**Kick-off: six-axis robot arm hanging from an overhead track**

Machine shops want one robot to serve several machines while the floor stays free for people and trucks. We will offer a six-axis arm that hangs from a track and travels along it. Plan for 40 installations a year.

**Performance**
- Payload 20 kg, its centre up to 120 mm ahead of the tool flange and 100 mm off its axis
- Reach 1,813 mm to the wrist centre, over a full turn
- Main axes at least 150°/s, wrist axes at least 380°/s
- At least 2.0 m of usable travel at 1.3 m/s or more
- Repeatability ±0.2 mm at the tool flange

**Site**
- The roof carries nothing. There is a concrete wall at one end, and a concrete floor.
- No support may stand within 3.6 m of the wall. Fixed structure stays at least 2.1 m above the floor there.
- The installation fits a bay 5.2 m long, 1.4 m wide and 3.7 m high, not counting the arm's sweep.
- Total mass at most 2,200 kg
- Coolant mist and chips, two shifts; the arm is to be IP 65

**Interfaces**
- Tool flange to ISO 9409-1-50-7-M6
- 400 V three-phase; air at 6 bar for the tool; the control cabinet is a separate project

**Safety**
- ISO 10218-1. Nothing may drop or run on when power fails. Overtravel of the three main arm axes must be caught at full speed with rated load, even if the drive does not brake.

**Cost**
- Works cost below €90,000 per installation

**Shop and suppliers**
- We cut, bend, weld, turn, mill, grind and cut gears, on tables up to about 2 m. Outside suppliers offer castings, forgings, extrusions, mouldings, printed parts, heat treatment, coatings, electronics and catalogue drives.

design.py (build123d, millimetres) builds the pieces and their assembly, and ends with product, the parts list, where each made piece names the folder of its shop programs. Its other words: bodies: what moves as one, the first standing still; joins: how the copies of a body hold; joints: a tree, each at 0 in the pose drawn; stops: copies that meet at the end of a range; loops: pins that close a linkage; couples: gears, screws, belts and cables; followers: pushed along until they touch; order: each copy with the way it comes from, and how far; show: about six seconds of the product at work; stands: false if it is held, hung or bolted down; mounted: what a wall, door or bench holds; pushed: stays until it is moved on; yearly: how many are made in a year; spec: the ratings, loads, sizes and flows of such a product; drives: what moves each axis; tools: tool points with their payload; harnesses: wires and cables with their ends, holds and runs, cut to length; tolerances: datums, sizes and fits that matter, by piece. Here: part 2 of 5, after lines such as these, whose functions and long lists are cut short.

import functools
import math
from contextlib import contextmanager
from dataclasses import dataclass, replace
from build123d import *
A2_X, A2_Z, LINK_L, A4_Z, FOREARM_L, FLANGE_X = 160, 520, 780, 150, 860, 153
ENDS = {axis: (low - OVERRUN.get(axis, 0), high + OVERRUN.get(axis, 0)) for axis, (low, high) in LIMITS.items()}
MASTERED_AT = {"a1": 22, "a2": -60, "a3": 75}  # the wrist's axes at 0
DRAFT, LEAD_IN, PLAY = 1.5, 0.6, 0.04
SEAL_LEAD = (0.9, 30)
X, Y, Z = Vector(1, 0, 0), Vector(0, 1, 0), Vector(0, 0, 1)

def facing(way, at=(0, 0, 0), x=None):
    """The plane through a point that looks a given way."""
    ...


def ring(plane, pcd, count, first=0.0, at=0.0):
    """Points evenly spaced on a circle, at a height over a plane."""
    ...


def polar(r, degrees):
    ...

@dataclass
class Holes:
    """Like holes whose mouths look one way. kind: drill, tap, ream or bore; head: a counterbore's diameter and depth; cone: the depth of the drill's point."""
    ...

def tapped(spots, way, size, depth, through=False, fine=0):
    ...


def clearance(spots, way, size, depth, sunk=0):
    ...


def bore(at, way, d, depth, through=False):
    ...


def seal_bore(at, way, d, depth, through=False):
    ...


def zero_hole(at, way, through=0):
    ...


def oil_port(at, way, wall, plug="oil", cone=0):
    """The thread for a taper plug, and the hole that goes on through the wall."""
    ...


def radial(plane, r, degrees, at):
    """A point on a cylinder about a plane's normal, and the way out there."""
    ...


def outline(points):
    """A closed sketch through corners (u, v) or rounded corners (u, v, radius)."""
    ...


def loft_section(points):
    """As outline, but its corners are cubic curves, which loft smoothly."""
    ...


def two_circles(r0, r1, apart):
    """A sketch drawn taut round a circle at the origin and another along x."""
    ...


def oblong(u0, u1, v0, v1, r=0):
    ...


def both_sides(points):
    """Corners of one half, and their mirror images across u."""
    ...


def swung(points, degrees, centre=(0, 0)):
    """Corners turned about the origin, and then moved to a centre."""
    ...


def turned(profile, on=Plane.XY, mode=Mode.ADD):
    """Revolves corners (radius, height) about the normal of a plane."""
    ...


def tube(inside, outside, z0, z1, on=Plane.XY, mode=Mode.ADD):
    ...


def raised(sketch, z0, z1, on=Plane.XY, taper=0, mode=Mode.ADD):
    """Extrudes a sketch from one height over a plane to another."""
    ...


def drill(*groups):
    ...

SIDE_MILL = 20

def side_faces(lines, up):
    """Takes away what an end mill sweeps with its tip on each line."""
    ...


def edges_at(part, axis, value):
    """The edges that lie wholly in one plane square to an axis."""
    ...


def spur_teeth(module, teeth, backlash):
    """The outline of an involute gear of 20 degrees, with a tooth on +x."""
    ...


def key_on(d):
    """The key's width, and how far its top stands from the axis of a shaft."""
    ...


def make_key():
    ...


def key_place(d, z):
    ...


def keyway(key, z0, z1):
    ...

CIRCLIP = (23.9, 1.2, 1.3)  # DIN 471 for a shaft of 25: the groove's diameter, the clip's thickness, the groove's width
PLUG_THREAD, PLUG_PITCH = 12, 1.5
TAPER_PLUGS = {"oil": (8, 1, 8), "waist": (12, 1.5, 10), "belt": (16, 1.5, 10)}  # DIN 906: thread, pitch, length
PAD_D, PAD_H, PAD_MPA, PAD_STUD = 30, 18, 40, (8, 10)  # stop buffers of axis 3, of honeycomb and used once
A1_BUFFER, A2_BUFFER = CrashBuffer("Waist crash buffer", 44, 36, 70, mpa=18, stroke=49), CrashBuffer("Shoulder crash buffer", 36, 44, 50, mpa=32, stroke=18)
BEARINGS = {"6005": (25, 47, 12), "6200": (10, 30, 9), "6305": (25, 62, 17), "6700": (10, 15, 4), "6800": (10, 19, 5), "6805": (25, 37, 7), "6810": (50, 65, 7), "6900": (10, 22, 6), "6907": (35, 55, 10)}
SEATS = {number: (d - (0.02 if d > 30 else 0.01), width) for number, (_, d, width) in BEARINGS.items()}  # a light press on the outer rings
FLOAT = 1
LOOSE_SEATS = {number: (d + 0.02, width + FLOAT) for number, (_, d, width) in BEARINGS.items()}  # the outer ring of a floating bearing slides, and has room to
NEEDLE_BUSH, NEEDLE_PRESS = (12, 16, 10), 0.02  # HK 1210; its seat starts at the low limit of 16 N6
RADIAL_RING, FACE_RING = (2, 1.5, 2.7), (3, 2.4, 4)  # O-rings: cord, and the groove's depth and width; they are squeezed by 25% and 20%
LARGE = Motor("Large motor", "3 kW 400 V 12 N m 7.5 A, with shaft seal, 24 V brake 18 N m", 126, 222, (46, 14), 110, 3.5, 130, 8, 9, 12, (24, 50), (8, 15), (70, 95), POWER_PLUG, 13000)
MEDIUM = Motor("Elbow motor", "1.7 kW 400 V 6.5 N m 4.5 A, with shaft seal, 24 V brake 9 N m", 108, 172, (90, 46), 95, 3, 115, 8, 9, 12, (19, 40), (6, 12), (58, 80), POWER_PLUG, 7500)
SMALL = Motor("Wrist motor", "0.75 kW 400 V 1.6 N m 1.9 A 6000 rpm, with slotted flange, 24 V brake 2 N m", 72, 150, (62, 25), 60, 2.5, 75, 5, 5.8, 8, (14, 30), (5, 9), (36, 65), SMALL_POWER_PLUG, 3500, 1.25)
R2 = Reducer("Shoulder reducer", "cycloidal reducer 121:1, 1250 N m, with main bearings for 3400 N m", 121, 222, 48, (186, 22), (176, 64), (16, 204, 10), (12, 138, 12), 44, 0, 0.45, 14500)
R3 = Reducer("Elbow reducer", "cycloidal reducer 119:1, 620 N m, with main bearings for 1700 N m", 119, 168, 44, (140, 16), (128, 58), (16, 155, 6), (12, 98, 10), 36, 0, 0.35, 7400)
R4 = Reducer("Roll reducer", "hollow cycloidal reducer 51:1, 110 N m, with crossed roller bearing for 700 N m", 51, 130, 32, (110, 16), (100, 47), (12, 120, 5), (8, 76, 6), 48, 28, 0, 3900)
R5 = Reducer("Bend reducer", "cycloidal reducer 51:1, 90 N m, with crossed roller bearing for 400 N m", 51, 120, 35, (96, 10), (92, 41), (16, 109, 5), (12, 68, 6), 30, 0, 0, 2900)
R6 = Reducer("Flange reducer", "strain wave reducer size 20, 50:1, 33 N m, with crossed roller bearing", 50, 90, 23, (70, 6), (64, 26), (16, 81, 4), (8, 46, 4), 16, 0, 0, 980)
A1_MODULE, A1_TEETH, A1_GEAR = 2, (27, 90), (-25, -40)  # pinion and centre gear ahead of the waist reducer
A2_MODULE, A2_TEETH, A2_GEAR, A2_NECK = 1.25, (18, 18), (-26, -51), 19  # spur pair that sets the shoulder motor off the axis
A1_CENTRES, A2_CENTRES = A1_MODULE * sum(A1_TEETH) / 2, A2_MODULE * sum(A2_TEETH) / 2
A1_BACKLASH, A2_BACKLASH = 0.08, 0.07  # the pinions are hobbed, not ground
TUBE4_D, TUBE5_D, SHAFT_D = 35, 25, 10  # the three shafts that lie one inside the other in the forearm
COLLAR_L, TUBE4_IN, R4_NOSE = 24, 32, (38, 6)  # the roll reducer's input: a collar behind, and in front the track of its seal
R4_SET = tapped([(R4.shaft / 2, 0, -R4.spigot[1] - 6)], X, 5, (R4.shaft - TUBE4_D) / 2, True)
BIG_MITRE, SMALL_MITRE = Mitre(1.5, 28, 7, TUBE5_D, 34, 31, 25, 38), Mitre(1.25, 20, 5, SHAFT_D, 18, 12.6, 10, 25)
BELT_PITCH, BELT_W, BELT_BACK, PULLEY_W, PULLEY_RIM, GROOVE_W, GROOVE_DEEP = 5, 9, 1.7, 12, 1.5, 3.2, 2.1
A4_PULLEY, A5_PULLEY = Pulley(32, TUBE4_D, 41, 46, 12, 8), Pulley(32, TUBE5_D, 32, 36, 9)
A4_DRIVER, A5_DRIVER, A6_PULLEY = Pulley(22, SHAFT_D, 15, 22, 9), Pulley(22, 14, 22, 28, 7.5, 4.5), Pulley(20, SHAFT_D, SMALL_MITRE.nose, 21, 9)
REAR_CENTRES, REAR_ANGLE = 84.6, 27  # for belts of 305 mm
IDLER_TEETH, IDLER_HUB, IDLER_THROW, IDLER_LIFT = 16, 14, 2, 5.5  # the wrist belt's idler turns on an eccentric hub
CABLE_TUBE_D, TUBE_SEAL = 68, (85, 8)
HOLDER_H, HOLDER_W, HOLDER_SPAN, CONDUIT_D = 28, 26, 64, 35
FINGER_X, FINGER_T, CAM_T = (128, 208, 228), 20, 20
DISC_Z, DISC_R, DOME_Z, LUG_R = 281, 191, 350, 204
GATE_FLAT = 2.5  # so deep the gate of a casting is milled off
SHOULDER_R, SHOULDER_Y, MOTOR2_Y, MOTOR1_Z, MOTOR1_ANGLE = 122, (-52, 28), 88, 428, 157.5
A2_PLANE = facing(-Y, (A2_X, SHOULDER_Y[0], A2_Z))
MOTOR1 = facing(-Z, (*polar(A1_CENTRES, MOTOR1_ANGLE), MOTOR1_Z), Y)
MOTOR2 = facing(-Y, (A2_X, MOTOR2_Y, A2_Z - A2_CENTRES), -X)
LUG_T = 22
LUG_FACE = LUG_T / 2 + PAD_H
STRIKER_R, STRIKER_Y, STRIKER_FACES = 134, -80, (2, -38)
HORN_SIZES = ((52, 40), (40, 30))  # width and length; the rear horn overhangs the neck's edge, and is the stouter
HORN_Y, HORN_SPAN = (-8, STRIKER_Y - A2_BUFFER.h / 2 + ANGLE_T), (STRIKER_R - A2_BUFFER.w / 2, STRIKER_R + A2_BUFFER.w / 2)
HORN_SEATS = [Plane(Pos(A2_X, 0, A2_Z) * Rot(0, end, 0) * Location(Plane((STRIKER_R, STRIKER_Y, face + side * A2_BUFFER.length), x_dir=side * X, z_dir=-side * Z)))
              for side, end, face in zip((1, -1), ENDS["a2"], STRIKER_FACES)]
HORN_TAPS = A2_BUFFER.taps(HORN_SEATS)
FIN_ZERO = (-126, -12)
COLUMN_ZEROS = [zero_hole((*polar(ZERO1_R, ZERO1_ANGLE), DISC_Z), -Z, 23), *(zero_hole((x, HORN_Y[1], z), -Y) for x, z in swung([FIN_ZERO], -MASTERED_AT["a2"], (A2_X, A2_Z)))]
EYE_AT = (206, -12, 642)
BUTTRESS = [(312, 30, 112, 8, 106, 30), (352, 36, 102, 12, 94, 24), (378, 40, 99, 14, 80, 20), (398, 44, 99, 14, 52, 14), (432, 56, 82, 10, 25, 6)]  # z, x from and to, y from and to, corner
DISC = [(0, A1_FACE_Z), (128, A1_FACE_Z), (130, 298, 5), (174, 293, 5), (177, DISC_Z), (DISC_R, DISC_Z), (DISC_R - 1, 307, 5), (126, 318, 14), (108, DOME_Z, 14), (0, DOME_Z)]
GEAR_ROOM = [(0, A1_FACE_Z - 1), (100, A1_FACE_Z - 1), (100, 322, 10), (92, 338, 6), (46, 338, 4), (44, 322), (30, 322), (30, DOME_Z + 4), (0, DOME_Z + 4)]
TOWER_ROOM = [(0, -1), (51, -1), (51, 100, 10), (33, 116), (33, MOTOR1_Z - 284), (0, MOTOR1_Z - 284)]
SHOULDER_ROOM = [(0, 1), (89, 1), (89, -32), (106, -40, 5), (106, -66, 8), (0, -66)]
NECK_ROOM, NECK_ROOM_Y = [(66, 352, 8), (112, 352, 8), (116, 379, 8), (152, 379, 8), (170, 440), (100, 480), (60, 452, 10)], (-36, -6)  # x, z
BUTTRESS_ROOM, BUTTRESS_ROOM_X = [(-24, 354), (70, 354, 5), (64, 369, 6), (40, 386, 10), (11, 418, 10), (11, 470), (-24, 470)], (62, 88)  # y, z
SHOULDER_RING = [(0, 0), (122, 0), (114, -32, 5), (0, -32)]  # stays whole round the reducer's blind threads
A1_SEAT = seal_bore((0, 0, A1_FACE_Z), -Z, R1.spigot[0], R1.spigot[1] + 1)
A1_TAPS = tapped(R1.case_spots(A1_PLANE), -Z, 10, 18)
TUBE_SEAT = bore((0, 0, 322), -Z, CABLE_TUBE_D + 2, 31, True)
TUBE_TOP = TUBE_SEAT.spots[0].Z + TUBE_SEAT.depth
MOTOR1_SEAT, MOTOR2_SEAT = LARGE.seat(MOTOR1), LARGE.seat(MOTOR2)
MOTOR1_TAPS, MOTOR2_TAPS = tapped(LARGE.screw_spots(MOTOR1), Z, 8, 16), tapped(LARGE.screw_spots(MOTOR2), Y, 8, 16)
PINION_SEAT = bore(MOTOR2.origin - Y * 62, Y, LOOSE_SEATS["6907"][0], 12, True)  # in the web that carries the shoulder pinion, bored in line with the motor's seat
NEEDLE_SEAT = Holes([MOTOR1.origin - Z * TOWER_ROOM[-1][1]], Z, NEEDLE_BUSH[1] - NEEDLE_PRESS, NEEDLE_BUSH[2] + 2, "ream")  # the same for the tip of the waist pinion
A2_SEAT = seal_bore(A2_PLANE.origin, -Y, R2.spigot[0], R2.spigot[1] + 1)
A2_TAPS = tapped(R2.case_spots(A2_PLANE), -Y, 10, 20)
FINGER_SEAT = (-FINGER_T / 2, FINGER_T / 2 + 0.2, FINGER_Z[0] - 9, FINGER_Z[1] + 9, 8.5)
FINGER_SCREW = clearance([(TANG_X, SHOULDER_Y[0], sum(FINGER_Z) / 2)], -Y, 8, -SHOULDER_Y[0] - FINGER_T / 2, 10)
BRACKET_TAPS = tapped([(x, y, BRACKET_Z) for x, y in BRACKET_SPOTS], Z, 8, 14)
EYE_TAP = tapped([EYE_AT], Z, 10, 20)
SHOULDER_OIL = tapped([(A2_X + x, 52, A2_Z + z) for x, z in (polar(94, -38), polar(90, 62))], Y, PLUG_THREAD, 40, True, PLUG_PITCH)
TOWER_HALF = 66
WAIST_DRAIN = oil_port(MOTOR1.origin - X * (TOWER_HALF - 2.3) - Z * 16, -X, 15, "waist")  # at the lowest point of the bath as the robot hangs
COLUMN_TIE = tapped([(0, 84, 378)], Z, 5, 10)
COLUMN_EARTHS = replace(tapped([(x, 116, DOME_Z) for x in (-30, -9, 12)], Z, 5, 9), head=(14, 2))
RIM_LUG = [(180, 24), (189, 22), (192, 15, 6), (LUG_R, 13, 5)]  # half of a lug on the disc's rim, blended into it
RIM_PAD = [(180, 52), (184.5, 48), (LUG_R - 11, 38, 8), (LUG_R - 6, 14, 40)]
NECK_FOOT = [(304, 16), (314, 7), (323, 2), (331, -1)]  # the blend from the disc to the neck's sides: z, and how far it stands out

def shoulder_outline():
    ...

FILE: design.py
def shoulder_drum():
    side = facing(-Y)
    with BuildPart() as part:
        raised(shoulder_outline(), -SHOULDER_Y[1], -SHOULDER_Y[0], side)
        fillet(ShapeList(edges_at(part, Y, SHOULDER_Y[1]) + edges_at(part, Y, SHOULDER_Y[0])).filter_by(GeomType.CIRCLE), 4)
        turned([(0, 19), (111, 19, 4), (113, 30), (0, 30)], facing(Y, (A2_X, 0, A2_Z)), Mode.SUBTRACT)
        with BuildSketch(facing(-Y, (A2_X, 18, A2_Z))):
            Circle(104)
        with BuildSketch(facing(-Y, (A2_X, 50, A2_Z - A2_CENTRES / 2))):
            Circle(86)
        loft()
        fillet(edges_at(part, Y, 50), 8)
        turned([(0, 10), (66, 10), (66, 36, 6), (72, 40), (0, 40)], MOTOR2)
        raised(oblong(-63, 63, -63, 63, 16), 0, 11, MOTOR2)
        raised(outline([(108, 356, 6), (150, 356, 6), (160, 388, 6), (108, 398, 6)]), -SHOULDER_Y[1] - 1, -5, side, mode=Mode.SUBTRACT)
        for seat, (width, length) in zip(HORN_SEATS, HORN_SIZES):
            raised(oblong(A2_BUFFER.w / 2 + 2 - width, A2_BUFFER.w / 2 + 2, 0, length, 2), *(STRIKER_Y - y for y in HORN_Y), Plane(seat.origin, x_dir=seat.x_dir, z_dir=-Y))
        tube(0, TUBE_SEAT.d + 8, DOME_Z, 456, mode=Mode.SUBTRACT)  # way for the cable tube
        turned([(0, HORN_Y[1] - SHOULDER_Y[0] - 1), (10, HORN_Y[1] - SHOULDER_Y[0] - 1), (8, 0, 2), (0, 0)], facing(-Y, COLUMN_ZEROS[1].spots[0]))  # mastering post
        raised(outline([(215, 620), (262, 570), (274, 574), (268, 612, 10), (222, 646)]), 24, 32, side)
        turned([(0, -40), (16, -40), (13, 0), (0, 0)], facing(Z, EYE_AT))
    return part.part


@functools.cache
def column_skin():
    at = MOTOR1.origin
    with BuildPart() as part:
        turned(DISC)
        with BuildSketch(Plane.XY.offset(DISC_Z)):
            with PolarLocations(0, 8, 20):
                add(outline(both_sides(RIM_LUG)))
        extrude(amount=23, taper=2 * DRAFT)
        raised(outline(both_sides(RIM_PAD)), DISC_Z, DISC_Z + 22, taper=2 * DRAFT)
        loft([Plane.XY.offset(z) * oblong(90, 164 + out, SHOULDER_Y[0] - out, SHOULDER_Y[1] + out, 6 + out) for z, out in NECK_FOOT])
        raised(oblong(at.X - TOWER_HALF, at.X + TOWER_HALF, at.Y - TOWER_HALF, at.Y + TOWER_HALF, 34), DISC_Z, MOTOR1_Z, taper=1)
        tube(0, 86, MOTOR1_Z - 308, MOTOR1_Z - 272, MOTOR1)
        loft([Plane.XY.offset(z) * oblong(*plan) for z, *plan in BUTTRESS])
        first, last = COLUMN_EARTHS.spots[::2]
        raised(oblong(first.X - 12, last.X + 12, first.Y - 12, first.Y + 12, 11), 308, first.Z, taper=2 * DRAFT)
        add(shoulder_drum())
        turned([(0, TUBE_TOP - 8), (43, TUBE_TOP - 8), (42, TUBE_TOP), (0, TUBE_TOP)])
        for holes, r, deep in ((SHOULDER_OIL, 11, 34), (BRACKET_TAPS, 12, 20), (COLUMN_TIE, 12, 40)):
            with BuildPart(mode=Mode.PRIVATE) as boss:
                turned([(0, -deep), (r + deep / 8, -deep), (r, 0), (0, 0)])
            add([boss.part.moved(seat) for seat in holes.seats()])
    return part.part


def rounded_room(corners, levels, on):
    with BuildPart() as part:
        raised(outline(corners), *levels, on)
        fillet([edge for level in levels for edge in edges_at(part, on.z_dir, level)], 4)
    return part.part


@functools.cache
def column_rooms():
    with BuildPart() as part:
        add(rounded_room(NECK_ROOM, [-y for y in NECK_ROOM_Y], facing(-Y)))
        add(rounded_room(BUTTRESS_ROOM, BUTTRESS_ROOM_X, facing(X)))
        turned(SHOULDER_RING, A2_PLANE, Mode.SUBTRACT)
        turned(SHOULDER_ROOM, A2_PLANE)
        turned(GEAR_ROOM)
        turned(TOWER_ROOM, MOTOR1)
        web = MOTOR2_Y - PINION_SEAT.spots[0].Y
        turned([(0, -1), (51, -1), (51, 30), (68, web, 4), (24, web), (24, web + 14), (0, web + 14)], MOTOR2)
        turned([(0, -36), (12, -36, 6), (12, 0), (0, 0)], facing(Z, EYE_AT), Mode.SUBTRACT)  # keeps the eye bolt's thread out of the oil
    return part.part


def make_rotating_column():
    with BuildPart() as part:
        add(column_skin())
        add(column_rooms(), mode=Mode.SUBTRACT)
        raised(oblong(-34, 34, DISC_Z - 2, DOME_Z), -DISC_R - 1, GATE_FLAT - DISC_R, Plane.YZ, mode=Mode.SUBTRACT)
        raised(oblong(*FINGER_SEAT), *FINGER_X[:2], Plane.YZ, mode=Mode.SUBTRACT)
        drill(A1_SEAT, A1_TAPS, TUBE_SEAT, MOTOR1_SEAT, NEEDLE_SEAT, MOTOR1_TAPS, MOTOR2_SEAT, PINION_SEAT, MOTOR2_TAPS, A2_SEAT, A2_TAPS)
        drill(FINGER_SCREW, BRACKET_TAPS, EYE_TAP, SHOULDER_OIL, *WAIST_DRAIN, COLUMN_TIE, COLUMN_EARTHS, HORN_TAPS, *COLUMN_ZEROS)
    return part.part


# ---------------------------------------------------------------- Link arm

HUB_R, HUB_Y, MOTOR3_Y = 93, (-18, 37), 30  # the elbow hub of the arm housing
LINK_FACES = (SHOULDER_Y[0] - R2.out[1], HUB_Y[0] - R3.out[1])
LINK_FLOORS = (LINK_FACES[0] - 22, LINK_FACES[1] - 20)
LINK_R, LINK_WAIST, LINK_PARTING, PILOT_L = (105, 73), (140, 82), -141, 4
LINK_BACK = [(-112, -146), (-60, -178), (15, -202), (135, -216), (390, -199), (760, -159), (860, -146)]  # x, y of the outer face
LINK_BELLY = [(860, -98), (730, -98), (140, -136), (-112, -136)]
LINK_RIDGE = [(118, -136, -109, 81), (140, -136, -107, 79), (725, -98, -78, 71)]  # x, foot y, crest y, half width
LINK_ROOM = [(55, -198, -146, -144, 56), (126, -207, -145, -143, 72), (146, -208, -142, -116, 73), (390, -191, -126, -103, 70), (680, -161, -108, -96, 65), (745, -153, -104, -101, 44)]
RIDGE_RELIEF = [(605, -75), (635, -89), (730, -89), (730, -75)]  # leaves room to screw the elbow's buffers in
LINK_POCKETS = (86, 61)
LINK_PILOTS = [bore((x, y + PILOT_L, 0), Y, r.out[0], PILOT_L) for x, y, r in zip((0, LINK_L), LINK_FACES, (R2, R3))]
LINK_HOLES = [clearance(r.out_spots(facing(-Y, (x, floor, 0))), -Y, r.out_ring[2], face - floor, 1) for x, face, floor, r in zip((0, LINK_L), LINK_FACES, LINK_FLOORS, (R2, R3))]
LINK_PADS = [(175, -220), (590, -188)]  # x and y of the pads for the conduit holders
CONDUIT_Z = (39, -39)
LINK_TAPS = [tapped([(x, y, z + s * HOLDER_SPAN / 2) for z in CONDUIT_Z for s in (-1, 1)], -Y, 5, 8) for x, y in LINK_PADS]


@dataclass(frozen=True)
class StopLug:
    """A lug with a buffer on each of its two milled sides. Radii count from the hub at hub_x, toward the arm's middle."""
    hub_x: float
    toward: int
    span: tuple
    pad_r: float
    z: float
    foot: float
    top: float

    def at(self, r, below, aside=0):
        return Vector(self.hub_x + self.toward * r, self.top - below, self.z + aside)

    def taps(self, side):
        return tapped([self.at(self.pad_r, PAD_D / 2, side * LUG_T / 2)], side * Z, PAD_STUD[0], LUG_T, True)

    def faces(self):
        return [[self.at(r, PAD_D + 0.5, side * (LUG_T + SIDE_MILL) / 2) for r in (self.span[0] - 11, self.pad_r + PAD_D / 2)] for side in (-1, 1)]


A3_LUG = StopLug(LINK_L, -1, (93, 132), 112, -25, -95, -57)
STRIKER_TOP = STRIKER_Y + A2_BUFFER.h / 2
STRIKER_CUTS = [[Vector(r, STRIKER_TOP - A2_BUFFER.h - 2, z + side * SIDE_MILL / 2) for r in (HORN_SPAN[0] - 13, HORN_SPAN[1] + 6)] for side, z in zip((1, -1), STRIKER_FACES)]
HOLDER_ZERO, FIN_Y = (0, -111), -127
LINK_ZEROS = [zero_hole((FIN_ZERO[0], FIN_Y, FIN_ZERO[1]), Y, FIN_Y - LINK_PARTING), *(zero_hole((x, A3_LUG.top, z), Y) for x, z in swung([HOLDER_ZERO], -MASTERED_AT["a3"], (LINK_L, 0)))]


def link_plan(inset):
    big, small, (waist_x, waist) = LINK_R[0] - inset, LINK_R[1] - inset, LINK_WAIST
    (ax, az), w = polar(big, 79), waist - inset
    with BuildSketch() as sketch:
        with BuildLine():
            ThreePointArc((ax, az), (-big, 0), (ax, -az))
            Polyline((ax, -az), (waist_x, -w), (LINK_L, -small))
            ThreePointArc((LINK_L, -small), (LINK_L + small, 0), (LINK_L, small))
            Polyline((LINK_L, small), (waist_x, w), (ax, az))
        make_face()
    return sketch.sketch


@functools.cache
def link_skin():
    side = facing(-Y)
    with BuildPart() as part:
        loft([side.offset(-LINK_PARTING + d) * link_plan(abs(d) * math.tan(math.radians(DRAFT))) for d in (-50, 0, 80)], ruled=True)
        with BuildSketch():
            with BuildLine():
                Spline(*LINK_BACK)
                Polyline(LINK_BACK[-1], *LINK_BELLY, LINK_BACK[0])
            make_face()
        extrude(amount=120, both=True, mode=Mode.INTERSECT)
        fillet(part.faces().sort_by_distance((390, -230, 0))[0].edges(), 5)
        loft([Plane.YZ.offset(x) * outline([(y, s * z) for s in (1, -1) for y, z in [(foot - 4, half), (foot + 12, half - 9), (crest, 30)][::s]]) for x, foot, crest, half in LINK_RIDGE], ruled=True)
        raised(outline(RIDGE_RELIEF), -LINK_R[1], LINK_R[1], mode=Mode.SUBTRACT)
        for pilot, deep in zip(LINK_PILOTS, (26, 28)):
            turned([(0, -deep), (pilot.d / 2 + 7, -deep), (pilot.d / 2 + 5.5, 0), (0, 0)], facing(Y, pilot.spots[0]))
        raised(oblong(*sorted(A3_LUG.at(r, 0).X for r in A3_LUG.span), -A3_LUG.z - 15, 15 - A3_LUG.z, 6), A3_LUG.foot, A3_LUG.top, facing(Y), taper=2)
        raised(oblong(HORN_SPAN[0] - 1, HORN_SPAN[1] + 3, *(side * 2.8 - z for side, z in zip((-1, 1), STRIKER_FACES)), 4), LINK_BELLY[-1][1] - 1, STRIKER_TOP, facing(Y), taper=1)
        raised(outline([(-70, -60), (-134, -22, 6), (-134, -2, 6), (-66, 62)]), LINK_PARTING, FIN_Y, facing(Y), taper=2 * DRAFT)  # mastering fin
        for x, y in LINK_PADS:
            raised(oblong(x - 16, x + 16, -79, 79, 5), -LINK_PARTING, -y, side, taper=1)
    return part.part


@functools.cache
def link_room():
    with BuildPart() as part:
        loft([Plane.YZ.offset(x) * outline([(y, s * z) for s in (1, -1) for y, z in [(back, half - 6), (back + 6, half), (foot, half), (crest, 26)][::s]]) for x, back, foot, crest, half in LINK_ROOM], ruled=True)
        for x, y in LINK_PADS:
            raised(outline([(x - 24, y), (x + 24, y), (x + 10, y + 17), (x - 10, y + 17)]), -90, 90, mode=Mode.SUBTRACT)
        for x, floor, r in zip((0, LINK_L), LINK_FLOORS, LINK_POCKETS):
            turned([(0, 0), (r, 0, 2), (r + 3, 110), (0, 110)], facing(-Y, (x, floor, 0)))
    return part.part


def make_link_arm():
    with BuildPart() as part:
        add(link_skin())
        add(link_room(), mode=Mode.SUBTRACT)
        split(bisect_by=Plane.YZ.offset(LINK_L + LINK_R[1] - GATE_FLAT), keep=Keep.BOTTOM)
        side_faces(STRIKER_CUTS + A3_LUG.faces(), Y)
        drill(*LINK_PILOTS, *LINK_HOLES, *LINK_TAPS, *LINK_ZEROS, A3_LUG.taps(1))
    return part.part


# ---------------------------------------------------------------- Arm housing

ARM_X, ARM_FLANGE_T, ARM_R, LOAD_Z = (-170, 215), 18, 77, 238
# x, y on the link arm's side, y on the motors' side, half height, corner radius on each side
ARM_ROWS = [(ARM_X[0], -54, 118, 80, 46, 34), (-118, -54, 116, 79, 46, 36), (-66, -54, 104, 72, 47, 44), (-14, -54, 87, 64, 48, 50),
            (38, -54, 73, 59, 49, 52), (90, -54, 64, 57, 50, 52), (142, -54, 58, 56, 51, 52), (200, -54, 55, 56, 51, 52)]
ARM_WALL, BELT_WALL, BULKHEAD_X = 8, 14, (-118, -102)
A3_PLANE = facing(-Y, (0, HUB_Y[0], 0))
MOTOR3 = facing(-Y, (0, MOTOR3_Y, 0))
A4_AXIS = facing(X, (0, 0, A4_Z))
A3_SEAT = seal_bore(A3_PLANE.origin, -Y, R3.spigot[0], R3.spigot[1] + 1)
A3_TAPS = tapped(R3.case_spots(A3_PLANE), -Y, 6, 18)
MOTOR3_SEAT = MEDIUM.seat(MOTOR3)
MOTOR3_TAPS = tapped(MEDIUM.screw_spots(MOTOR3), Y, 8, 16)
SLEEVE_RING, SLEEVE_PILOT = (137, 8, 22.5), 104
ARM_PILOT = bore((ARM_X[1], 0, A4_Z), X, SLEEVE_PILOT, 6)
ARM_HOLES = clearance(ring(A4_AXIS, *SLEEVE_RING, ARM_X[1] - ARM_FLANGE_T), -X, 6, ARM_FLANGE_T)
TUBE4_SEAT = bore((BULKHEAD_X[0], 0, A4_Z), -X, *LOOSE_SEATS["6907"])  # the roll reducer's input locates the roll tube, so this bearing floats
PLATE_SPOTS = [(-47, -24), (-47, 24), (-6, -72), (-6, 72), (57, -72), (57, 72), (111, 0)]  # y, and z from axis 4
DOWEL_SPOTS = [(26, -72), (-47, 0)]
PLATE_TAPS = tapped([(ARM_X[0], y, A4_Z + z) for y, z in PLATE_SPOTS], -X, 5, 12)
PLATE_PINS = Holes([(ARM_X[0], y, A4_Z + z) for y, z in DOWEL_SPOTS], -X, 5, 8, "ream")
LOAD_SPOTS = [(x, y) for x in (-60, 135) for y in (-22, 22)]
LOAD_TAPS = tapped([(x, y, LOAD_Z) for x, y in LOAD_SPOTS], Z, 8, 14)
OUTLET_Y, OUTLET_SPOTS = 80, [(148, 146), (168, 146)]
OUTLET_TAPS = tapped([(x, OUTLET_Y, z) for x, z in OUTLET_SPOTS], Y, 6, 13)
ELBOW_OIL = tapped([(0, MOTOR3_Y, s * 65) for s in (-1, 1)], Y, PLUG_THREAD, 32, True, PLUG_PITCH)
ARM_TIES = [tapped([at], Y, 5, 10) for at in ((110, 54, 96), (-90, 111, 92))]
ROLL_PORT = tapped([(BULKHEAD_X[0] - A4_PULLEY.screw_z, 120, A4_Z)], Y, PLUG_THREAD, 16, True, PLUG_PITCH)  # for the key of the roll pulley's set screw
# Through these the two belts are steered onto the motors' pulleys, and their tension is gauged
BELT_PORTS = [tapped([(x, 41, A4_Z + s * 79.5)], s * Z, TAPER_PLUGS["belt"][0], BELT_WALL + 1, True, TAPER_PLUGS["belt"][1]) for x, s in ((-138, 1), (-156, -1))]
ARM_NOSE = [(0, 170), (50, 170), (61, ARM_X[1] - ARM_FLANGE_T - 5), (61, ARM_X[1] - ARM_FLANGE_T), (ARM_R, ARM_X[1] - ARM_FLANGE_T), (ARM_R, ARM_X[1]), (0, ARM_X[1])]
# One horn in the crotch meets the link arm's buffer at either end of the range; its foot is wider by the draft
HORN_FACES = [swung([(-r, A3_LUG.z + side * (LUG_FACE - 0.85), 3) for r in (90, 130)], end) for side, end in zip((1, -1), ENDS["a3"])]
ELBOW_HORN = [*HORN_FACES[1], (127, 100, 6), (108, 100, 3), *HORN_FACES[0][::-1]]
HORN_TIP = [*HORN_FACES[1], *HORN_FACES[0][::-1]]  # it covers the buffer, and runs in the relief of the link arm's ridge
HORN_ROOT = [(60, 50), (122, 48), (119, 112), (60, 112)]
ARM_ZERO = zero_hole((HOLDER_ZERO[0], HUB_Y[0] + 2, HOLDER_ZERO[1]), -Y, -HUB_Y[0] - 2)
ARM_EARTH = tapped([(66, MOTOR3_Y, 0)], Y, 5, 8)


def arm_section(row, wall=0):
    """The housing's section about axis 4; it leans in from y = 0 on both sides, for draft."""
    _, y0, y1, half, r0, r1 = row
    lean = math.tan(math.radians(DRAFT))
    corners = [(y0 + wall, half - wall + lean * y0, r0 - wall), (0, half - wall), (y1 - wall, half - wall - lean * y1, r1 - wall)]
    return both_sides(corners)


def hub_outline(inset):
    r = HUB_R - inset
    with BuildSketch() as sketch:
        with BuildLine():
            crown = ThreePointArc(polar(r, 172), (0, -r), polar(r, 8))
            Polyline(crown @ 1, (75 - inset, 135), (inset - 75, 135), crown @ 0)
        make_face()
    return sketch.sketch


@functools.cache
def arm_skin():
    side = facing(-Y)
    with BuildPart() as part:
        loft([side.offset(-y) * hub_outline(abs(y) * math.tan(math.radians(DRAFT))) for y in (HUB_Y[0], 0, HUB_Y[1])], ruled=True)
        fillet(edges_at(part, Y, HUB_Y[1]), 3)
        loft([A4_AXIS.offset(row[0]) * loft_section(arm_section(row)) for row in ARM_ROWS])
        turned([(0, 0), (82, 0), (84, -8), (0, -8)], MOTOR3, Mode.SUBTRACT)
        turned(ARM_NOSE, A4_AXIS)
        for x in sorted({x for x, _ in LOAD_SPOTS}):
            raised(outline([(x - 12, -34, 6), (x + 12, -34, 6), (x + 13, 0), (x + 12, 34, 6), (x - 12, 34, 6), (x - 13, 0)]), A4_Z + 20, LOAD_Z)
        raised(oblong(OUTLET_SPOTS[0][0] - 14, OUTLET_SPOTS[1][0] + 12, -160, -132, 8), 40, OUTLET_Y, facing(Y), taper=2 * DRAFT)
        for holes, deep in zip((*ARM_TIES, ROLL_PORT), (54, 44, 10)):
            turned([(0, -deep), (11 + deep / 20, -deep), (11, 0), (0, 0)], facing(Y, holes.spots[0]))
        raised(Rot(0, 0, -90) * outline(both_sides([(84, 26), (98, 11, 12), (119, 11, 4)])), 0, -HUB_Y[0] - 2, side, taper=2 * DRAFT)  # mastering lug
        for corners, y in ((HORN_TIP, A3_LUG.top - PAD_D + 3), (ELBOW_HORN, A3_LUG.top - 20), (ELBOW_HORN, 12), (HORN_ROOT, HUB_Y[0] + 2), (HORN_ROOT, 16)):
            raised(outline(corners), 0, -y, side, taper=1)
    return part.part


@functools.cache
def arm_rooms():
    with BuildPart() as part:
        loft([A4_AXIS.offset(row[0]) * loft_section(arm_section(row, ARM_WALL)) for row in ARM_ROWS])
        raised(oblong(-100, 150, -100, 100), ARM_X[0] - 1, BULKHEAD_X[1], A4_AXIS, mode=Mode.SUBTRACT)
        raised(outline(arm_section(ARM_ROWS[0], BELT_WALL)), ARM_X[0] - 30, BULKHEAD_X[0], A4_AXIS)
        tube(0, 48, BULKHEAD_X[0] - 1, BULKHEAD_X[1] + 1, A4_AXIS)
        tube(0, 90, ARM_ROWS[-1][0] - 5, ARM_X[1] + 30, A4_AXIS)
        tube(0, 88, -30, 80, MOTOR3)
    return part.part


def make_arm_housing():
    with BuildPart() as part:
        add(arm_skin())
        add(arm_rooms(), mode=Mode.SUBTRACT)
        drill(A3_SEAT, A3_TAPS, MOTOR3_SEAT, MOTOR3_TAPS, ARM_PILOT, ARM_HOLES, TUBE4_SEAT, PLATE_TAPS, PLATE_PINS, LOAD_TAPS, OUTLET_TAPS, ELBOW_OIL, ROLL_PORT, *ARM_TIES, *BELT_PORTS, ARM_ZERO, ARM_EARTH)
    return part.part


# ---------------------------------------------------------------- Wrist: its origin is where axes 4, 5 and 6 meet

A4_FACE_X, SLEEVE_END = 308, 348
ROOT_X = A4_FACE_X + R4.out[1] - FOREARM_L
BARREL_Y, CARTRIDGE_PILOT, CARTRIDGE_RING = (-33, 51), 30, (39, 4, 45)
FOREARM = [(0, ROOT_X - PILOT_L), (72, ROOT_X - PILOT_L), (71, -440, 600), (58, -160, 26), (32, -118, 24), (31, 0), (0, 0)]
NOSE_R, NOSE_COLLAR = 36, 8
BARREL = [(0, BARREL_Y[0]), (NOSE_R, BARREL_Y[0]), (NOSE_R, BARREL_Y[0] + NOSE_COLLAR), (NOSE_R - 1, BARREL_Y[0] + NOSE_COLLAR + 0.5), (36, -16, 30), (60, 28, 30), (60, BARREL_Y[1]), (0, BARREL_Y[1])]
FOREARM_ROOM = [(0, ROOT_X - 40), (28, ROOT_X - 40), (28, ROOT_X + 26), (64, ROOT_X + 26, 8), (51, -163, 20), (20.5, -115, 26), (20.5, 0), (0, 0)]
BARREL_ROOM = [(0, -70), (12, -70), (12, -23), (28, -23, 2), (36, 2, 10), (36, 90), (0, 90)]
A5_PLANE = facing(Y, (0, BARREL_Y[1], 0))
ROOT_PILOT = bore((ROOT_X - PILOT_L, 0, 0), -X, R4.out[0], PILOT_L)
ROOT_TAPS = tapped(R4.out_spots(facing(X), ROOT_X), -X, 6, 19)
ROOT_SEAT = bore((ROOT_X, 0, 0), -X, LOOSE_SEATS["6305"][0], LOOSE_SEATS["6305"][1] + FLOAT)  # a third bearing keeps the bend tube from whirling

NECK_SEAT = seal_bore((-BIG_MITRE.back - 22, 0, 0), -X, SEATS["6005"][0], 22)  # the bend tube's fixed bearing, and the neck ring that shuts it in
NECK_RELIEF = Holes([NECK_SEAT.spots[0] - X * 70], -X, 49, 70)  # the set screws open into this wider bore, which the O-ring passes without touching
NECK_X, NECK_GROOVES = -BIG_MITRE.back - BEARINGS["6005"][2], (4, 15)  # the ring's face; from there to its O-ring and to its two set screws
NECK_SETS = [tapped([at], way, 4, 9, True) for at, way in (radial(facing(X), 32, turn, NECK_X - NECK_GROOVES[1]) for turn in (135, 225))]
NECK_WAY = Holes([(-BIG_MITRE.back, 0, 0)], -X, 45, 24)
A5_SEAT = seal_bore(A5_PLANE.origin, Y, R5.spigot[0], R5.spigot[1] + 1)
A5_TAPS = tapped(R5.case_spots(A5_PLANE), Y, 5, 12)
NOSE_SEAT = seal_bore((0, BARREL_Y[0], 0), -Y, CARTRIDGE_PILOT, 10, True)
NOSE_TAPS = tapped(ring(facing(-Y), *CARTRIDGE_RING, -BARREL_Y[0]), -Y, 4, 10, True)
# The roll reducer, the barrel and the head are three sealed baths of synthetic gear oil ISO VG 150, each with a plug to fill and one to drain
BARREL_OIL = [oil_port(*radial(facing(Y), 60, turn, 33), 25) for turn in (124, 236)]
WRIST_ZEROS = [zero_hole(*radial(facing(X), 72, 180, ROOT_X + 6)), zero_hole(*radial(facing(Y), NOSE_R, 90, BARREL_Y[0] + NOSE_COLLAR / 2))]  # axes 4 and 5


@functools.cache
def wrist_skin():
    with BuildPart() as part:
        turned(FOREARM, facing(X))
        turned(BARREL, facing(Y))
        loft([Plane.XY.offset(z) * outline([(30, -4), (47, -1), (59 - abs(z) / 15, 13, 2), (59 - abs(z) / 15, 34), (30, 34)]) for z in (-9, 0, 9)], ruled=True)  # pad on the front of the barrel
    return part.part


@functools.cache
def wrist_room():
    with BuildPart() as part:
        turned(FOREARM_ROOM, facing(X))
        turned(BARREL_ROOM, facing(Y))
    return part.part


def make_wrist_housing():
    with BuildPart() as part:
        add(wrist_skin())
        add(wrist_room(), mode=Mode.SUBTRACT)
        drill(ROOT_PILOT, ROOT_SEAT, ROOT_TAPS, NECK_RELIEF, NECK_SEAT, NECK_WAY, A5_SEAT, A5_TAPS, NOSE_SEAT, NOSE_TAPS, *NECK_SETS, *WRIST_ZEROS, *sum(BARREL_OIL, ()))
    return part.part


# ---------------------------------------------------------------- Swing frame: x points to the flange

HEAD_X, CROSS_X = 115, 75
CHEEK_Y, CHEEK_R = (BARREL_Y[1] + R5.out[1], 110), 59
# Both inner faces of the fork are milled at one setting; what stays as cast clears the wrist by 3 or more
CASE_Y, CASE_FLOOR, RIM_T, COVER_H, CHEEK_RELIEF = (BARREL_Y[0] - 2, -63), -47, 7, 21, 2.5
CASE_PLAN, RIM_PLAN, POCKET_PLAN = (41, 36, 82), (50, 43, 82), (35, 32, 76)  # radius at axis 5, radius at the head, their distance
# Sections of the arch: outer x, y; inner x, y; half width; outer and inner corner radius
ARCH = [(24, 109, 24, 96, 52, 7, 4), (42, 109, 41, 96, 46, 7, 4), (62, 109, 59, 94.5, 42, 8, 4), (89, 100, 76, 85, 39, 10, 5), (104, 75, 85, 66, 39, 12, 6),
        (112, 45, 83, 42, 40, 14, 14), (113, 5, 64, 5, 41, 10, 38), (112, -24, 49, -24, 38, 15, 37), (112, -38, 43, -38, 33, 22, 32)]
A6_PLANE = facing(X, (HEAD_X, 0, 0))
CAP_D, CHEEK_FLOOR = 56, 103
CHEEK_RECESS = Holes([(0, CHEEK_Y[1], 0)], Y, 84, CHEEK_Y[1] - CHEEK_FLOOR)
CHEEK_PILOT = bore((0, CHEEK_FLOOR, 0), Y, R5.shaft, CHEEK_FLOOR - CHEEK_Y[0], True)  # the cap's shank centres the cheek on the bend reducer
CHEEK_HOLES = clearance(R5.out_spots(facing(Y), CHEEK_FLOOR), Y, 6, CHEEK_PILOT.depth)
A6_SEAT = seal_bore(A6_PLANE.origin, X, R6.spigot[0], R6.spigot[1] + 1)
A6_WAY = Holes([(HEAD_X - A6_SEAT.depth, 0, 0)], X, 32, HEAD_X - A6_SEAT.depth - CROSS_X - 4)
A6_TAPS = tapped(R6.case_spots(A6_PLANE), X, 4, 8.5)
TILT_SEAT = bore((0, CASE_FLOOR, 0), -Y, *LOOSE_SEATS["6810"])
TILT_WAY = Holes([(0, CASE_FLOOR + TILT_SEAT.depth, 0)], -Y, 61, CASE_Y[0] - CASE_FLOOR - TILT_SEAT.depth, through=True)
CROSS_RECESS = Holes([(CROSS_X, CASE_FLOOR, 0)], -Y, 51, BARREL_Y[0] - CASE_FLOOR, head=(56, 1))
CROSS_SEAT = seal_bore((CROSS_X, BARREL_Y[0], 0), -Y, CARTRIDGE_PILOT, 26)
CROSS_TAPS = tapped(ring(facing(-Y, CROSS_SEAT.spots[0]), *CARTRIDGE_RING), -Y, 4, 10)
COVER_SPOTS = [(x, s * z) for x, z in ((-31, 31), (38, 40), (104, 29)) for s in (-1, 1)]
COVER_TAPS = tapped([(x, CASE_Y[1], z) for x, z in COVER_SPOTS], -Y, 4, 10)
COVER_HOLES = clearance([(x, z, COVER_H) for x, z in COVER_SPOTS], Z, 4, COVER_H, 9)
IDLER_AT = (CROSS_X / 2, 17.2)  # for a belt of 255 mm
IDLER_TAP = tapped([(IDLER_AT[0] + IDLER_THROW, CASE_FLOOR, IDLER_AT[1])], -Y, 5, CASE_Y[0] - CASE_FLOOR, True)
HEAD_OIL = [oil_port((x, y, -41), -Z, 32) for x, y in ((82, -16), (90, 3))]
SWING_ZEROS = [zero_hole(*radial(facing(Y), CASE_PLAN[0], 90, -43)), zero_hole(*radial(A6_PLANE, R6.d / 2, 259, -6))]  # axes 5 and 6; the flange's is its pin hole


def arch_section(x0, y0, x1, y1, half, outer, inner):
    across = Vector(x0 - x1, y0 - y1)
    plane = Plane((x1, y1, 0), x_dir=across, z_dir=across.cross(Z))
    return plane * loft_section([(0, -half, inner), (across.length, -half, outer), (across.length, half, outer), (0, half, inner)])


@functools.cache
def swing_skin():
    side = facing(-Y)
    with BuildPart() as part:
        raised(two_circles(*CASE_PLAN), -CASE_Y[0], -CASE_Y[1], side)
        fillet(edges_at(part, Y, CASE_Y[0]), 3)
        raised(two_circles(*RIM_PLAN), -CASE_Y[1] - RIM_T, -CASE_Y[1], side)
        fillet(part.faces().filter_by(Plane.XZ).sort_by(Axis.Y)[1].inner_wires()[0].edges(), 4)
        for x in (-CASE_PLAN[0], CASE_PLAN[1] + CASE_PLAN[2]):  # a pad at each end of the case
            raised(oblong(x - 6, x + 6, -7, 7, 2), -CASE_Y[0] + 9, -CASE_Y[1] - 1, side)
        for p in COVER_TAPS.spots:
            turned([(0, -16), (5, -16, 3), (5.5, -1), (0, -1)], facing(-Y, p))
        loft([arch_section(*row) for row in ARCH])
        turned([(0, CHEEK_Y[0]), (46, CHEEK_Y[0]), (47, CHEEK_Y[0] + CHEEK_RELIEF), (CHEEK_R, CHEEK_Y[0] + CHEEK_RELIEF, 2), (CHEEK_R, CHEEK_Y[1], 8), (0, CHEEK_Y[1])], facing(Y))
        turned([(0, 84), (30, 84), (R6.d / 2, 102, 20), (R6.d / 2, HEAD_X), (0, HEAD_X)], facing(X))
    return part.part


def make_swing_frame():
    with BuildPart() as part:
        add(swing_skin())
        tube(0, R6.d + 2, 0, 20, A6_PLANE, Mode.SUBTRACT)
        raised(two_circles(*POCKET_PLAN), -CASE_FLOOR, 1 - CASE_Y[1], facing(-Y), mode=Mode.SUBTRACT)
        drill(CHEEK_RECESS, CHEEK_PILOT, CHEEK_HOLES, A6_SEAT, A6_WAY, A6_TAPS, TILT_SEAT, TILT_WAY, CROSS_RECESS, CROSS_SEAT, CROSS_TAPS, COVER_TAPS, IDLER_TAP)
        drill(*SWING_ZEROS, *sum(HEAD_OIL, ()))
    return part.part


def cover_skin():
    with BuildPart() as part:
        raised(two_circles(*RIM_PLAN), 0, COVER_H, taper=2 * DRAFT)
        fillet(edges_at(part, Z, COVER_H), 8)
    return part.part


def cover_room():
    with BuildPart() as part:
        raised(two_circles(*POCKET_PLAN), -1, COVER_H - 5, taper=2 * DRAFT)
        fillet(edges_at(part, Z, COVER_H - 5), 4)
    return part.part


def make_belt_cover():
    with BuildPart() as part:
        add(cover_skin())
        add(cover_room(), mode=Mode.SUBTRACT)
        drill(COVER_HOLES)
    return part.part


# ---------------------------------------------------------------- Turned and milled pieces of the drives; but for roll housing and tool flange

@dataclass(frozen=True)
class Pinion:
    """Heights count from the flange face of what drives it. journal: the diameter of a bearing's seat at the hub's end, and where it starts; pin: the diameter and length of one beyond the teeth."""
    module: float
    teeth: int
    face: tuple
    hub: tuple
    neck: float
    bore: tuple
    key: tuple
    screw: int
    backlash: float
    journal: tuple = ()
    pin: tuple = ()

    @property
    def tip(self):
        return self.module * (self.teeth / 2 + 1)

    def set_screw(self):
        return tapped([(self.hub[0] / 2, 0, self.hub[1] + 9)], X, self.screw, self.hub[0] / 2 - self.key[1], True)

    def outside(self, stock=0.0):
        (d, z0, z1), (f0, f1) = self.hub, self.face
        end = [(d / 2, z1)]
        if self.journal:
            r, start = self.journal[0] / 2 + stock, self.journal[1]
            end = [(d / 2, start - 1), (d / 2 - 1, start), (r, start), (r, z1 - 1), (r - 0.5, z1)]
        neck = [(self.neck / 2, z1), (self.neck / 2, f0)] if z1 < f0 else []
        pin = [(self.pin[0] / 2 + stock - less, f1 + z) for less, z in ((0, 0), (0, self.pin[1] - 1), (0.5, self.pin[1]))] if self.pin else []
        return [(d / 2 - 1, z0), (d / 2, z0 + 1), *end, *neck, (self.tip, f0), (self.tip, f1 - self.module / 2), (self.tip - self.module / 2, f1), *pin]

    def inside(self):
        d, end = self.bore
        return [(d / 2 + LEAD_IN, self.hub[1]), (d / 2, self.hub[1] + LEAD_IN), (d / 2, end)]

    @property
    def blind(self):
        return self.bore[1] < self.face[1]

    def undercut(self):
        """In a blind bore the keyway runs out into this groove, which takes the chips: diameter, from, to."""
        return 2 * math.ceil(self.key[1]) + 0.5, self.key[2], self.key[2] + 6


A1_PINION = Pinion(A1_MODULE, A1_TEETH[0], (125, 142), (42, 4, 68), 30, (LARGE.shaft[0], 52), (8, 15.3, 38), 6, A1_BACKLASH, pin=(NEEDLE_BUSH[0], 13))
A2_PINION = Pinion(A2_MODULE, A2_TEETH[0], (90, 115), (42, 4, 73), A2_NECK, (LARGE.shaft[0], 52), (8, 15.3, 38), 6, A2_BACKLASH, (BEARINGS["6907"][0], 63))
TRACK_PINION = Pinion(3, 32, (49, 81), (56, 31, 49), 56, (32, 81), (10, 19.3, 81), 8, 0.3)
NECK_FILLET = 2


def make_pinion(p):
    with BuildPart() as part:
        blind = [(0, p.outside()[-1][1]), (0, p.bore[1])] if p.blind else []
        root = (p.neck / 2, p.hub[2]) if p.neck < p.hub[0] else None
        turned([(*corner, NECK_FILLET) if corner == root else corner for corner in p.outside()] + blind + p.inside()[::-1])
        raised(oblong(-60, 60, -60, 60) - spur_teeth(p.module, p.teeth, p.backlash), *p.face, mode=Mode.SUBTRACT)
        raised(oblong(0, p.key[1], -p.key[0] / 2, p.key[0] / 2), p.hub[1], p.key[2], mode=Mode.SUBTRACT)
        if p.blind:
            tube(0, *p.undercut(), mode=Mode.SUBTRACT)
        drill(p.set_screw())
    return part.part


@dataclass
class Round:
    """A turned piece: its outside and its bore as (radius, z) from the low end up, flats on +x as (from, to, height), holes, and key seats on +x as (diameter, z)."""
    outside: list
    inside: list
    flats: tuple = ()
    holes: tuple = ()
    keys: tuple = ()
    grooves: tuple = ()  # root diameter, from, to


def make_round(r):
    with BuildPart() as part:
        turned(r.outside + (r.inside or [(0, r.outside[0][1]), (0, r.outside[-1][1])])[::-1])
        for z0, z1, height in r.flats:
            raised(oblong(height, height + 20, -60, 60), z0, z1, mode=Mode.SUBTRACT)
        for seat in r.keys:
            add(key_place(*seat) * make_key(), mode=Mode.SUBTRACT)
        for root, z0, z1 in r.grooves:
            tube(root, 2 * root, z0, z1, mode=Mode.SUBTRACT)
        drill(*r.holes)
    return part.part


def journal(d, z0, z1):
    """A diameter with a lead-in at both ends."""
    return [(d / 2 - 0.4, z0), (d / 2, z0 + 0.4), (d / 2, z1 - 0.4), (d / 2 - 0.4, z1)]


def two_seats(low, high, between, z0, z1):
    """A bore with a bearing seat (diameter, depth) at each end."""
    end = lambda d, depth, z, inward: [(d / 2 + 0.4, z), (d / 2, z + 0.4 * inward), (d / 2, z + depth * inward), (between / 2, z + depth * inward)]
    return end(*low, z0, 1) + end(*high, z1, -1)[::-1]


def stepped(d, z0, z1, *stretches):
    """A journal with collars and reliefs (diameter, from, to) along it."""
    ends = journal(d, z0, z1)
    return [*ends[:2], *(p for size, a, b in stretches for p in ((d / 2, a), (size / 2, a), (size / 2, b), (d / 2, b))), *ends[2:]]


def ring_groove(d, z):
    """The groove for an O-ring that seals in a bore."""
    return round(d - 2 * RADIAL_RING[1]), z - RADIAL_RING[2] / 2, z + RADIAL_RING[2] / 2


PLATE_T, LANTERN_L, LANTERN_PILOT = 12, 46, 48
MOTOR_X, A5_PULLEY_X = ARM_X[0] - PLATE_T, ARM_X[0] + FLOAT + A5_PULLEY.length
TUBE4_X = (BULKHEAD_X[0] - A4_PULLEY.length, A4_FACE_X - R4.spigot[1] - COLLAR_L + TUBE4_IN)
TUBE5_X = (ARM_X[0] - BEARINGS["6805"][2], FOREARM_L - BIG_MITRE.seat)
SHAFT_X = (TUBE5_X[0] - 19, FOREARM_L - SMALL_MITRE.seat)
TUBE4_SHOULDERS, TUBE5_BORE, STEADY_X = (BULKHEAD_X[0] + BEARINGS["6907"][2], TUBE4_X[1] - TUBE4_IN - 2), 17, (160, 500)
SEALS = {"Roll seal": (R4.shaft, 90, 10), "Bend tube seal": (TUBE5_D, 35, 7), "Flange shaft seal": (11, TUBE5_BORE, 4), "Cross shaft seal": (12, 19, 5)}  # shaft, bore, width
COUPLING_L, COUPLING_STEP = 41, 20
COUPLING_SETS = [tapped([(13, 0, 11)], X, 4, 13 - SHAFT_D / 2, True), tapped([(13, 0, 34)], X, 4, 13 - SMALL.shaft[0] / 2, True)]
TUBE4_ENDS = journal(TUBE4_D - PLAY, *TUBE4_X)
ROLL_TUBE = Round([*TUBE4_ENDS[:2], (TUBE4_ENDS[1][0], BULKHEAD_X[0] - 1), (TUBE4_D / 2, BULKHEAD_X[0]), (TUBE4_D / 2, TUBE4_SHOULDERS[0]), *((18.5, x) for x in TUBE4_SHOULDERS),
                   (TUBE4_ENDS[2][0], TUBE4_SHOULDERS[1]), *TUBE4_ENDS[2:]],
                  [(14.5, TUBE4_X[0]), (14.5, TUBE4_X[1])], keys=((TUBE4_D, ROLL_PORT.spots[0].X), (TUBE4_D, A4_FACE_X + R4_SET.spots[0].Z)))
TUBE5_RELIEF, CIRCLIP_X = (TUBE5_D - 0.15, TUBE5_X[0] + 35, FOREARM_L + ROOT_X - 5), FOREARM_L + NECK_X  # the middle bearing slides over the relief
BEND_TUBE = Round(stepped(TUBE5_D, *TUBE5_X, TUBE5_RELIEF), two_seats(LOOSE_SEATS["6800"], SEATS["6800"], TUBE5_BORE, *TUBE5_X),
                  keys=((TUBE5_D, A5_PULLEY_X - A5_PULLEY.screw_z - 2), (TUBE5_D, FOREARM_L - BIG_MITRE.screw_z)), grooves=((CIRCLIP[0], CIRCLIP_X - CIRCLIP[2], CIRCLIP_X),))
# The flange shaft's collar stops its front bearing and its front steady, and is the seal's track
# The steadies are a push fit all along the ground shaft, since a relief is more than the grinder takes
SHAFT_COLLAR = (SEALS["Flange shaft seal"][0], STEADY_X[1] - 1, TUBE5_X[1] - BEARINGS["6800"][2])
FLANGE_SHAFT = Round(stepped(SHAFT_D, *SHAFT_X, SHAFT_COLLAR), [], keys=((SHAFT_D, TUBE5_X[0] - COUPLING_SETS[0].spots[0].Z), (SHAFT_D, FOREARM_L - SMALL_MITRE.screw_z)))
CARTRIDGE_Z = (BARREL_Y[0] + SMALL_MITRE.back, BARREL_Y[0] - CASE_FLOOR, BARREL_Y[0] - CASE_FLOOR + 3)
PULLEY_Y = CARTRIDGE_Z[2] - BARREL_Y[0] + A6_PULLEY.length + PULLEY_RIM + 1
CROSS_COLLAR = (SEALS["Cross shaft seal"][0], SMALL_MITRE.back + BEARINGS["6900"][2], CARTRIDGE_Z[2] - BARREL_Y[0] - BEARINGS["6900"][2])  # between its two bearings
CROSS_SHAFT = Round(stepped(SHAFT_D, SMALL_MITRE.seat, PULLEY_Y + 1, CROSS_COLLAR), [], keys=((SHAFT_D, SMALL_MITRE.screw_z), (SHAFT_D, PULLEY_Y - A6_PULLEY.screw_z - 2)))
CARTRIDGE_HOLES = clearance(ring(Plane.XY, *CARTRIDGE_RING, CARTRIDGE_Z[2]), Z, 4, CARTRIDGE_Z[2], 4.5)
CARTRIDGE = Round([*journal(CARTRIDGE_PILOT - PLAY, CARTRIDGE_Z[0], 0)[:2], ((CARTRIDGE_PILOT - PLAY) / 2, 0), (24.5, 0), (25, 0.5), (25, CARTRIDGE_Z[1]), (27, CARTRIDGE_Z[1]), (27, CARTRIDGE_Z[2])],
                  two_seats(SEATS["6900"], SEATS["6900"], SEALS["Cross shaft seal"][1], CARTRIDGE_Z[0], CARTRIDGE_Z[2]), holes=(CARTRIDGE_HOLES,), grooves=(ring_groove(CARTRIDGE_PILOT, CARTRIDGE_Z[0] / 2),))
NECK_L, NECK_STEP, NECK_SEAL_Z = 20, 11, (3, 3 + SEALS["Bend tube seal"][2])
NECK_RING = Round([*journal(NECK_SEAT.d - PLAY, 0, NECK_L)[:2], ((NECK_SEAT.d - PLAY) / 2, NECK_STEP), *journal(NECK_RELIEF.d - 0.15, NECK_STEP, NECK_L)],
                  [(20, 0), (20, NECK_SEAL_Z[0]), *((SEALS["Bend tube seal"][1] / 2, z) for z in NECK_SEAL_Z), (15, NECK_SEAL_Z[1]), (15, NECK_L)],
                  grooves=(ring_groove(NECK_SEAT.d, NECK_GROOVES[0]), (45, *(NECK_GROOVES[1] + s * NECK_SETS[0].d / 2 for s in (-1, 1)))))
CAP_SHANK, CAP_H = (R5.shaft + PLAY) / 2, CHEEK_RECESS.depth + 1.5
CHEEK_CAP = Round([*journal(2 * CAP_SHANK, -CHEEK_PILOT.depth - 3.5, 0)[:2], (CAP_SHANK, 0), (CAP_D / 2, 0), (CAP_D / 2, CAP_H - 1), (CAP_D / 2 - 1, CAP_H)], [])
BUSH_L, BUSH_RING_Z, BUSH_ROOT, BUSH_BORE = 14, 9, round(TUBE5_BORE - 2 * RADIAL_RING[1]), 12  # an O-ring centres the bush and its bearing in the bend tube's drawn bore
BUSH_ENDS, BUSH_GROOVE = journal(TUBE5_BORE - 0.4, 0, BUSH_L), (BUSH_RING_Z - RADIAL_RING[2] / 2, BUSH_RING_Z + RADIAL_RING[2] / 2)
GUIDE_BUSH = Round([*BUSH_ENDS[:2], (BUSH_ENDS[1][0], BUSH_GROOVE[0]), *((BUSH_ROOT / 2, z) for z in BUSH_GROOVE), (BUSH_ENDS[1][0], BUSH_GROOVE[1]), *BUSH_ENDS[2:]],
                   [(SEATS["6700"][0] / 2 + 0.2, 0), (SEATS["6700"][0] / 2, 0.4), (SEATS["6700"][0] / 2, 5), (BUSH_BORE / 2, 5), (BUSH_BORE / 2, BUSH_L)])
CABLE_TUBE = Round([(CABLE_TUBE_D / 2 - 1, 186), (CABLE_TUBE_D / 2, 189), (CABLE_TUBE_D / 2, TUBE_TOP - 31), (TUBE_SEAT.d / 2 + 0.03, TUBE_TOP - 28), (TUBE_SEAT.d / 2 + 0.03, TUBE_TOP), (37.5, TUBE_TOP), (37.5, TUBE_TOP + 4)],
                   [(32, 186), (31, 188), (31, TUBE_TOP - 3), (32, TUBE_TOP + 1), (35, TUBE_TOP + 4)])
CLAMP_X, CLAMP_AT, CLAMP_ANGLE, CLAMP_FLAT = 268, (-83, 74), 41, 72  # conduit holders at the elbow: x, (y, z), and the flat that carries their bracket
SLEEVE_TURN = 270 - CLAMP_ANGLE
SLEEVE_PLANE = Plane.XY.rotated((0, 0, -SLEEVE_TURN))
SLEEVE_TAPS = [tapped(ring(SLEEVE_PLANE, *SLEEVE_RING, ARM_X[1]), -Z, 6, 14), tapped(R4.case_spots(SLEEVE_PLANE, A4_FACE_X), Z, 5, 14.5),
               tapped([(CLAMP_FLAT, y, CLAMP_X - 18) for y in (-10, 10)], X, 6, 14)]
ROLL_SEAL_X, ROLL_SEAL_R, ROLL_FLOOR = (270, 270 + SEALS["Roll seal"][2]), SEALS["Roll seal"][1] / 2, A4_FACE_X - R4.spigot[1] - 1
ROLL_OIL = [oil_port(*radial(SLEEVE_PLANE, 76, turn, (ROLL_SEAL_X[1] + ROLL_FLOOR) / 2), 33) for turn in (150, 190)]
ROLL_ZERO = zero_hole(*radial(SLEEVE_PLANE, 74.3, 180, SLEEVE_END - 8))
ROLL_HOUSING = Round([*journal(SLEEVE_PILOT - PLAY, ARM_X[1] - 5, 0)[:2], ((SLEEVE_PILOT - PLAY) / 2, ARM_X[1]), (ARM_R - 1, ARM_X[1]), (ARM_R, ARM_X[1] + 1), (ARM_R, ARM_X[1] + 24), (74, SLEEVE_END - 2), (72.5, SLEEVE_END)],
                     [(47, ARM_X[1] - 5), (47, ROLL_SEAL_X[0] - 5), *((ROLL_SEAL_R, x) for x in ROLL_SEAL_X), (ROLL_SEAL_R - 1, ROLL_SEAL_X[1]), (ROLL_SEAL_R - 1, ROLL_FLOOR), (R4.spigot[0] / 2, ROLL_FLOOR),
                      (R4.spigot[0] / 2, A4_FACE_X - 2.5), (R4.spigot[0] / 2 + SEAL_LEAD[0], A4_FACE_X), (R4.d / 2 + 1, A4_FACE_X), (R4.d / 2 + 1, SLEEVE_END)],
                     ((CLAMP_X - 30, CLAMP_X + 4, CLAMP_FLAT),), (*SLEEVE_TAPS, ROLL_ZERO, *sum(ROLL_OIL, ())))

# Tool flange to ISO 9409-1-50-7-M6: 63 h8 register, 31.5 H7 recess, 6 H7 pin hole
FLANGE_T, TOOL_PCD = FLANGE_X - HEAD_X - R6.out[1], 50
FLANGE_HOLES = clearance(R6.out_spots(Plane.XY, FLANGE_T), Z, 4, FLANGE_T, 7)
TOOL_FLANGE = Round([(7.6, -3), (8, -2.6), (8, 0), (31.5, 0), (31.5, FLANGE_T - LEAD_IN), (31.5 - LEAD_IN, FLANGE_T)], [(0, -3), (0, FLANGE_T - 6), (15.75, FLANGE_T - 6), (15.75, FLANGE_T - LEAD_IN), (15.75 + LEAD_IN, FLANGE_T)],
                    holes=(FLANGE_HOLES, tapped(ring(Plane.XY, TOOL_PCD, 8, 0, FLANGE_T)[1:], Z, 6, FLANGE_T, True), Holes([(TOOL_PCD / 2, 0, FLANGE_T)], Z, 6, 7, "ream")))


def make_coupling():
    small, large, nose = SHAFT_D / 2, SMALL.shaft[0] / 2, SMALL_MITRE.nose / 2
    with BuildPart() as part:
        turned([(small, 0), (nose, 0), (nose, 1), (13, 1), (13, COUPLING_L), (large, COUPLING_L), (large, COUPLING_STEP), (small, COUPLING_STEP)])
        keyway(key_on(SHAFT_D), 0, COUPLING_STEP)
        keyway(SMALL.key, COUPLING_STEP, COUPLING_L)
        drill(*COUPLING_SETS)
    return part.part


# The motor plate's inner face is z = 0; its x and y are the arm's y and z
BELT_MOTORS = [polar(REAR_CENTRES, REAR_ANGLE), polar(REAR_CENTRES, -REAR_ANGLE)]
PLATE_HOLES = clearance([(y, z, -PLATE_T) for y, z in PLATE_SPOTS], -Z, 5, PLATE_T, 6)
PLATE_INSIDE = [bore((0, 0, 0), Z, *LOOSE_SEATS["6805"]), Holes([(0, 0, -LOOSE_SEATS["6805"][1])], Z, 33, 4, through=True),
                *(Holes([(y, z, 0)], Z, d, PLATE_T, "ream", True) for (y, z), d in zip(DOWEL_SPOTS, (5.2, 5)))]  # the far dowel only clocks the plate
PLATE_OUTSIDE = [Holes([(y, z, -PLATE_T) for y, z in BELT_MOTORS], -Z, SMALL.spigot + 2 * SMALL.slide, PLATE_T, through=True), bore((0, 0, -PLATE_T), -Z, LANTERN_PILOT, 2.5), PLATE_HOLES,
                 tapped([p for at in [(0, 0), *BELT_MOTORS] for p in SMALL.screw_spots(facing(Z, at), -PLATE_T)], -Z, 5, PLATE_T, True)]
LANTERN_HOLES = [bore((0, 0, -LANTERN_L), -Z, SMALL.spigot, 4), Holes([(0, 0, 4 - LANTERN_L)], -Z, 38, LANTERN_L - 2, through=True), clearance(SMALL.screw_spots(Plane.XY, -LANTERN_L), -Z, 5, LANTERN_L)]
LANTERN_PORT = tapped([(SMALL.side / 2, 0, TUBE5_X[0] - MOTOR_X - COUPLING_SETS[1].spots[0].Z)], X, PLUG_THREAD, 18, True, PLUG_PITCH)

# The roll belt lies too far forward for a motor's shaft. Its pulley has a shaft of its own, on two bearings in a lantern that slides with the motor; a coupling passes only the torque
ROLL_LANTERN_L, ROLL_NOSE_D, DRIVER_BEARING = 61, 42, BEARINGS["6200"]
DRIVER_MOUTH, CIRCLIP_ROOM = COUPLING_STEP + 1 + SMALL.shaft[1] - ROLL_LANTERN_L, 4  # the coupling ends where the bearings' seat begins
DRIVER_Z = (DRIVER_MOUTH + CIRCLIP_ROOM, TUBE4_X[0] + PULLEY_W - A4_DRIVER.length - MOTOR_X)  # the outer faces of the two bearings
DRIVER_COLLAR = (13, DRIVER_Z[0] + DRIVER_BEARING[2], DRIVER_Z[1] - DRIVER_BEARING[2])
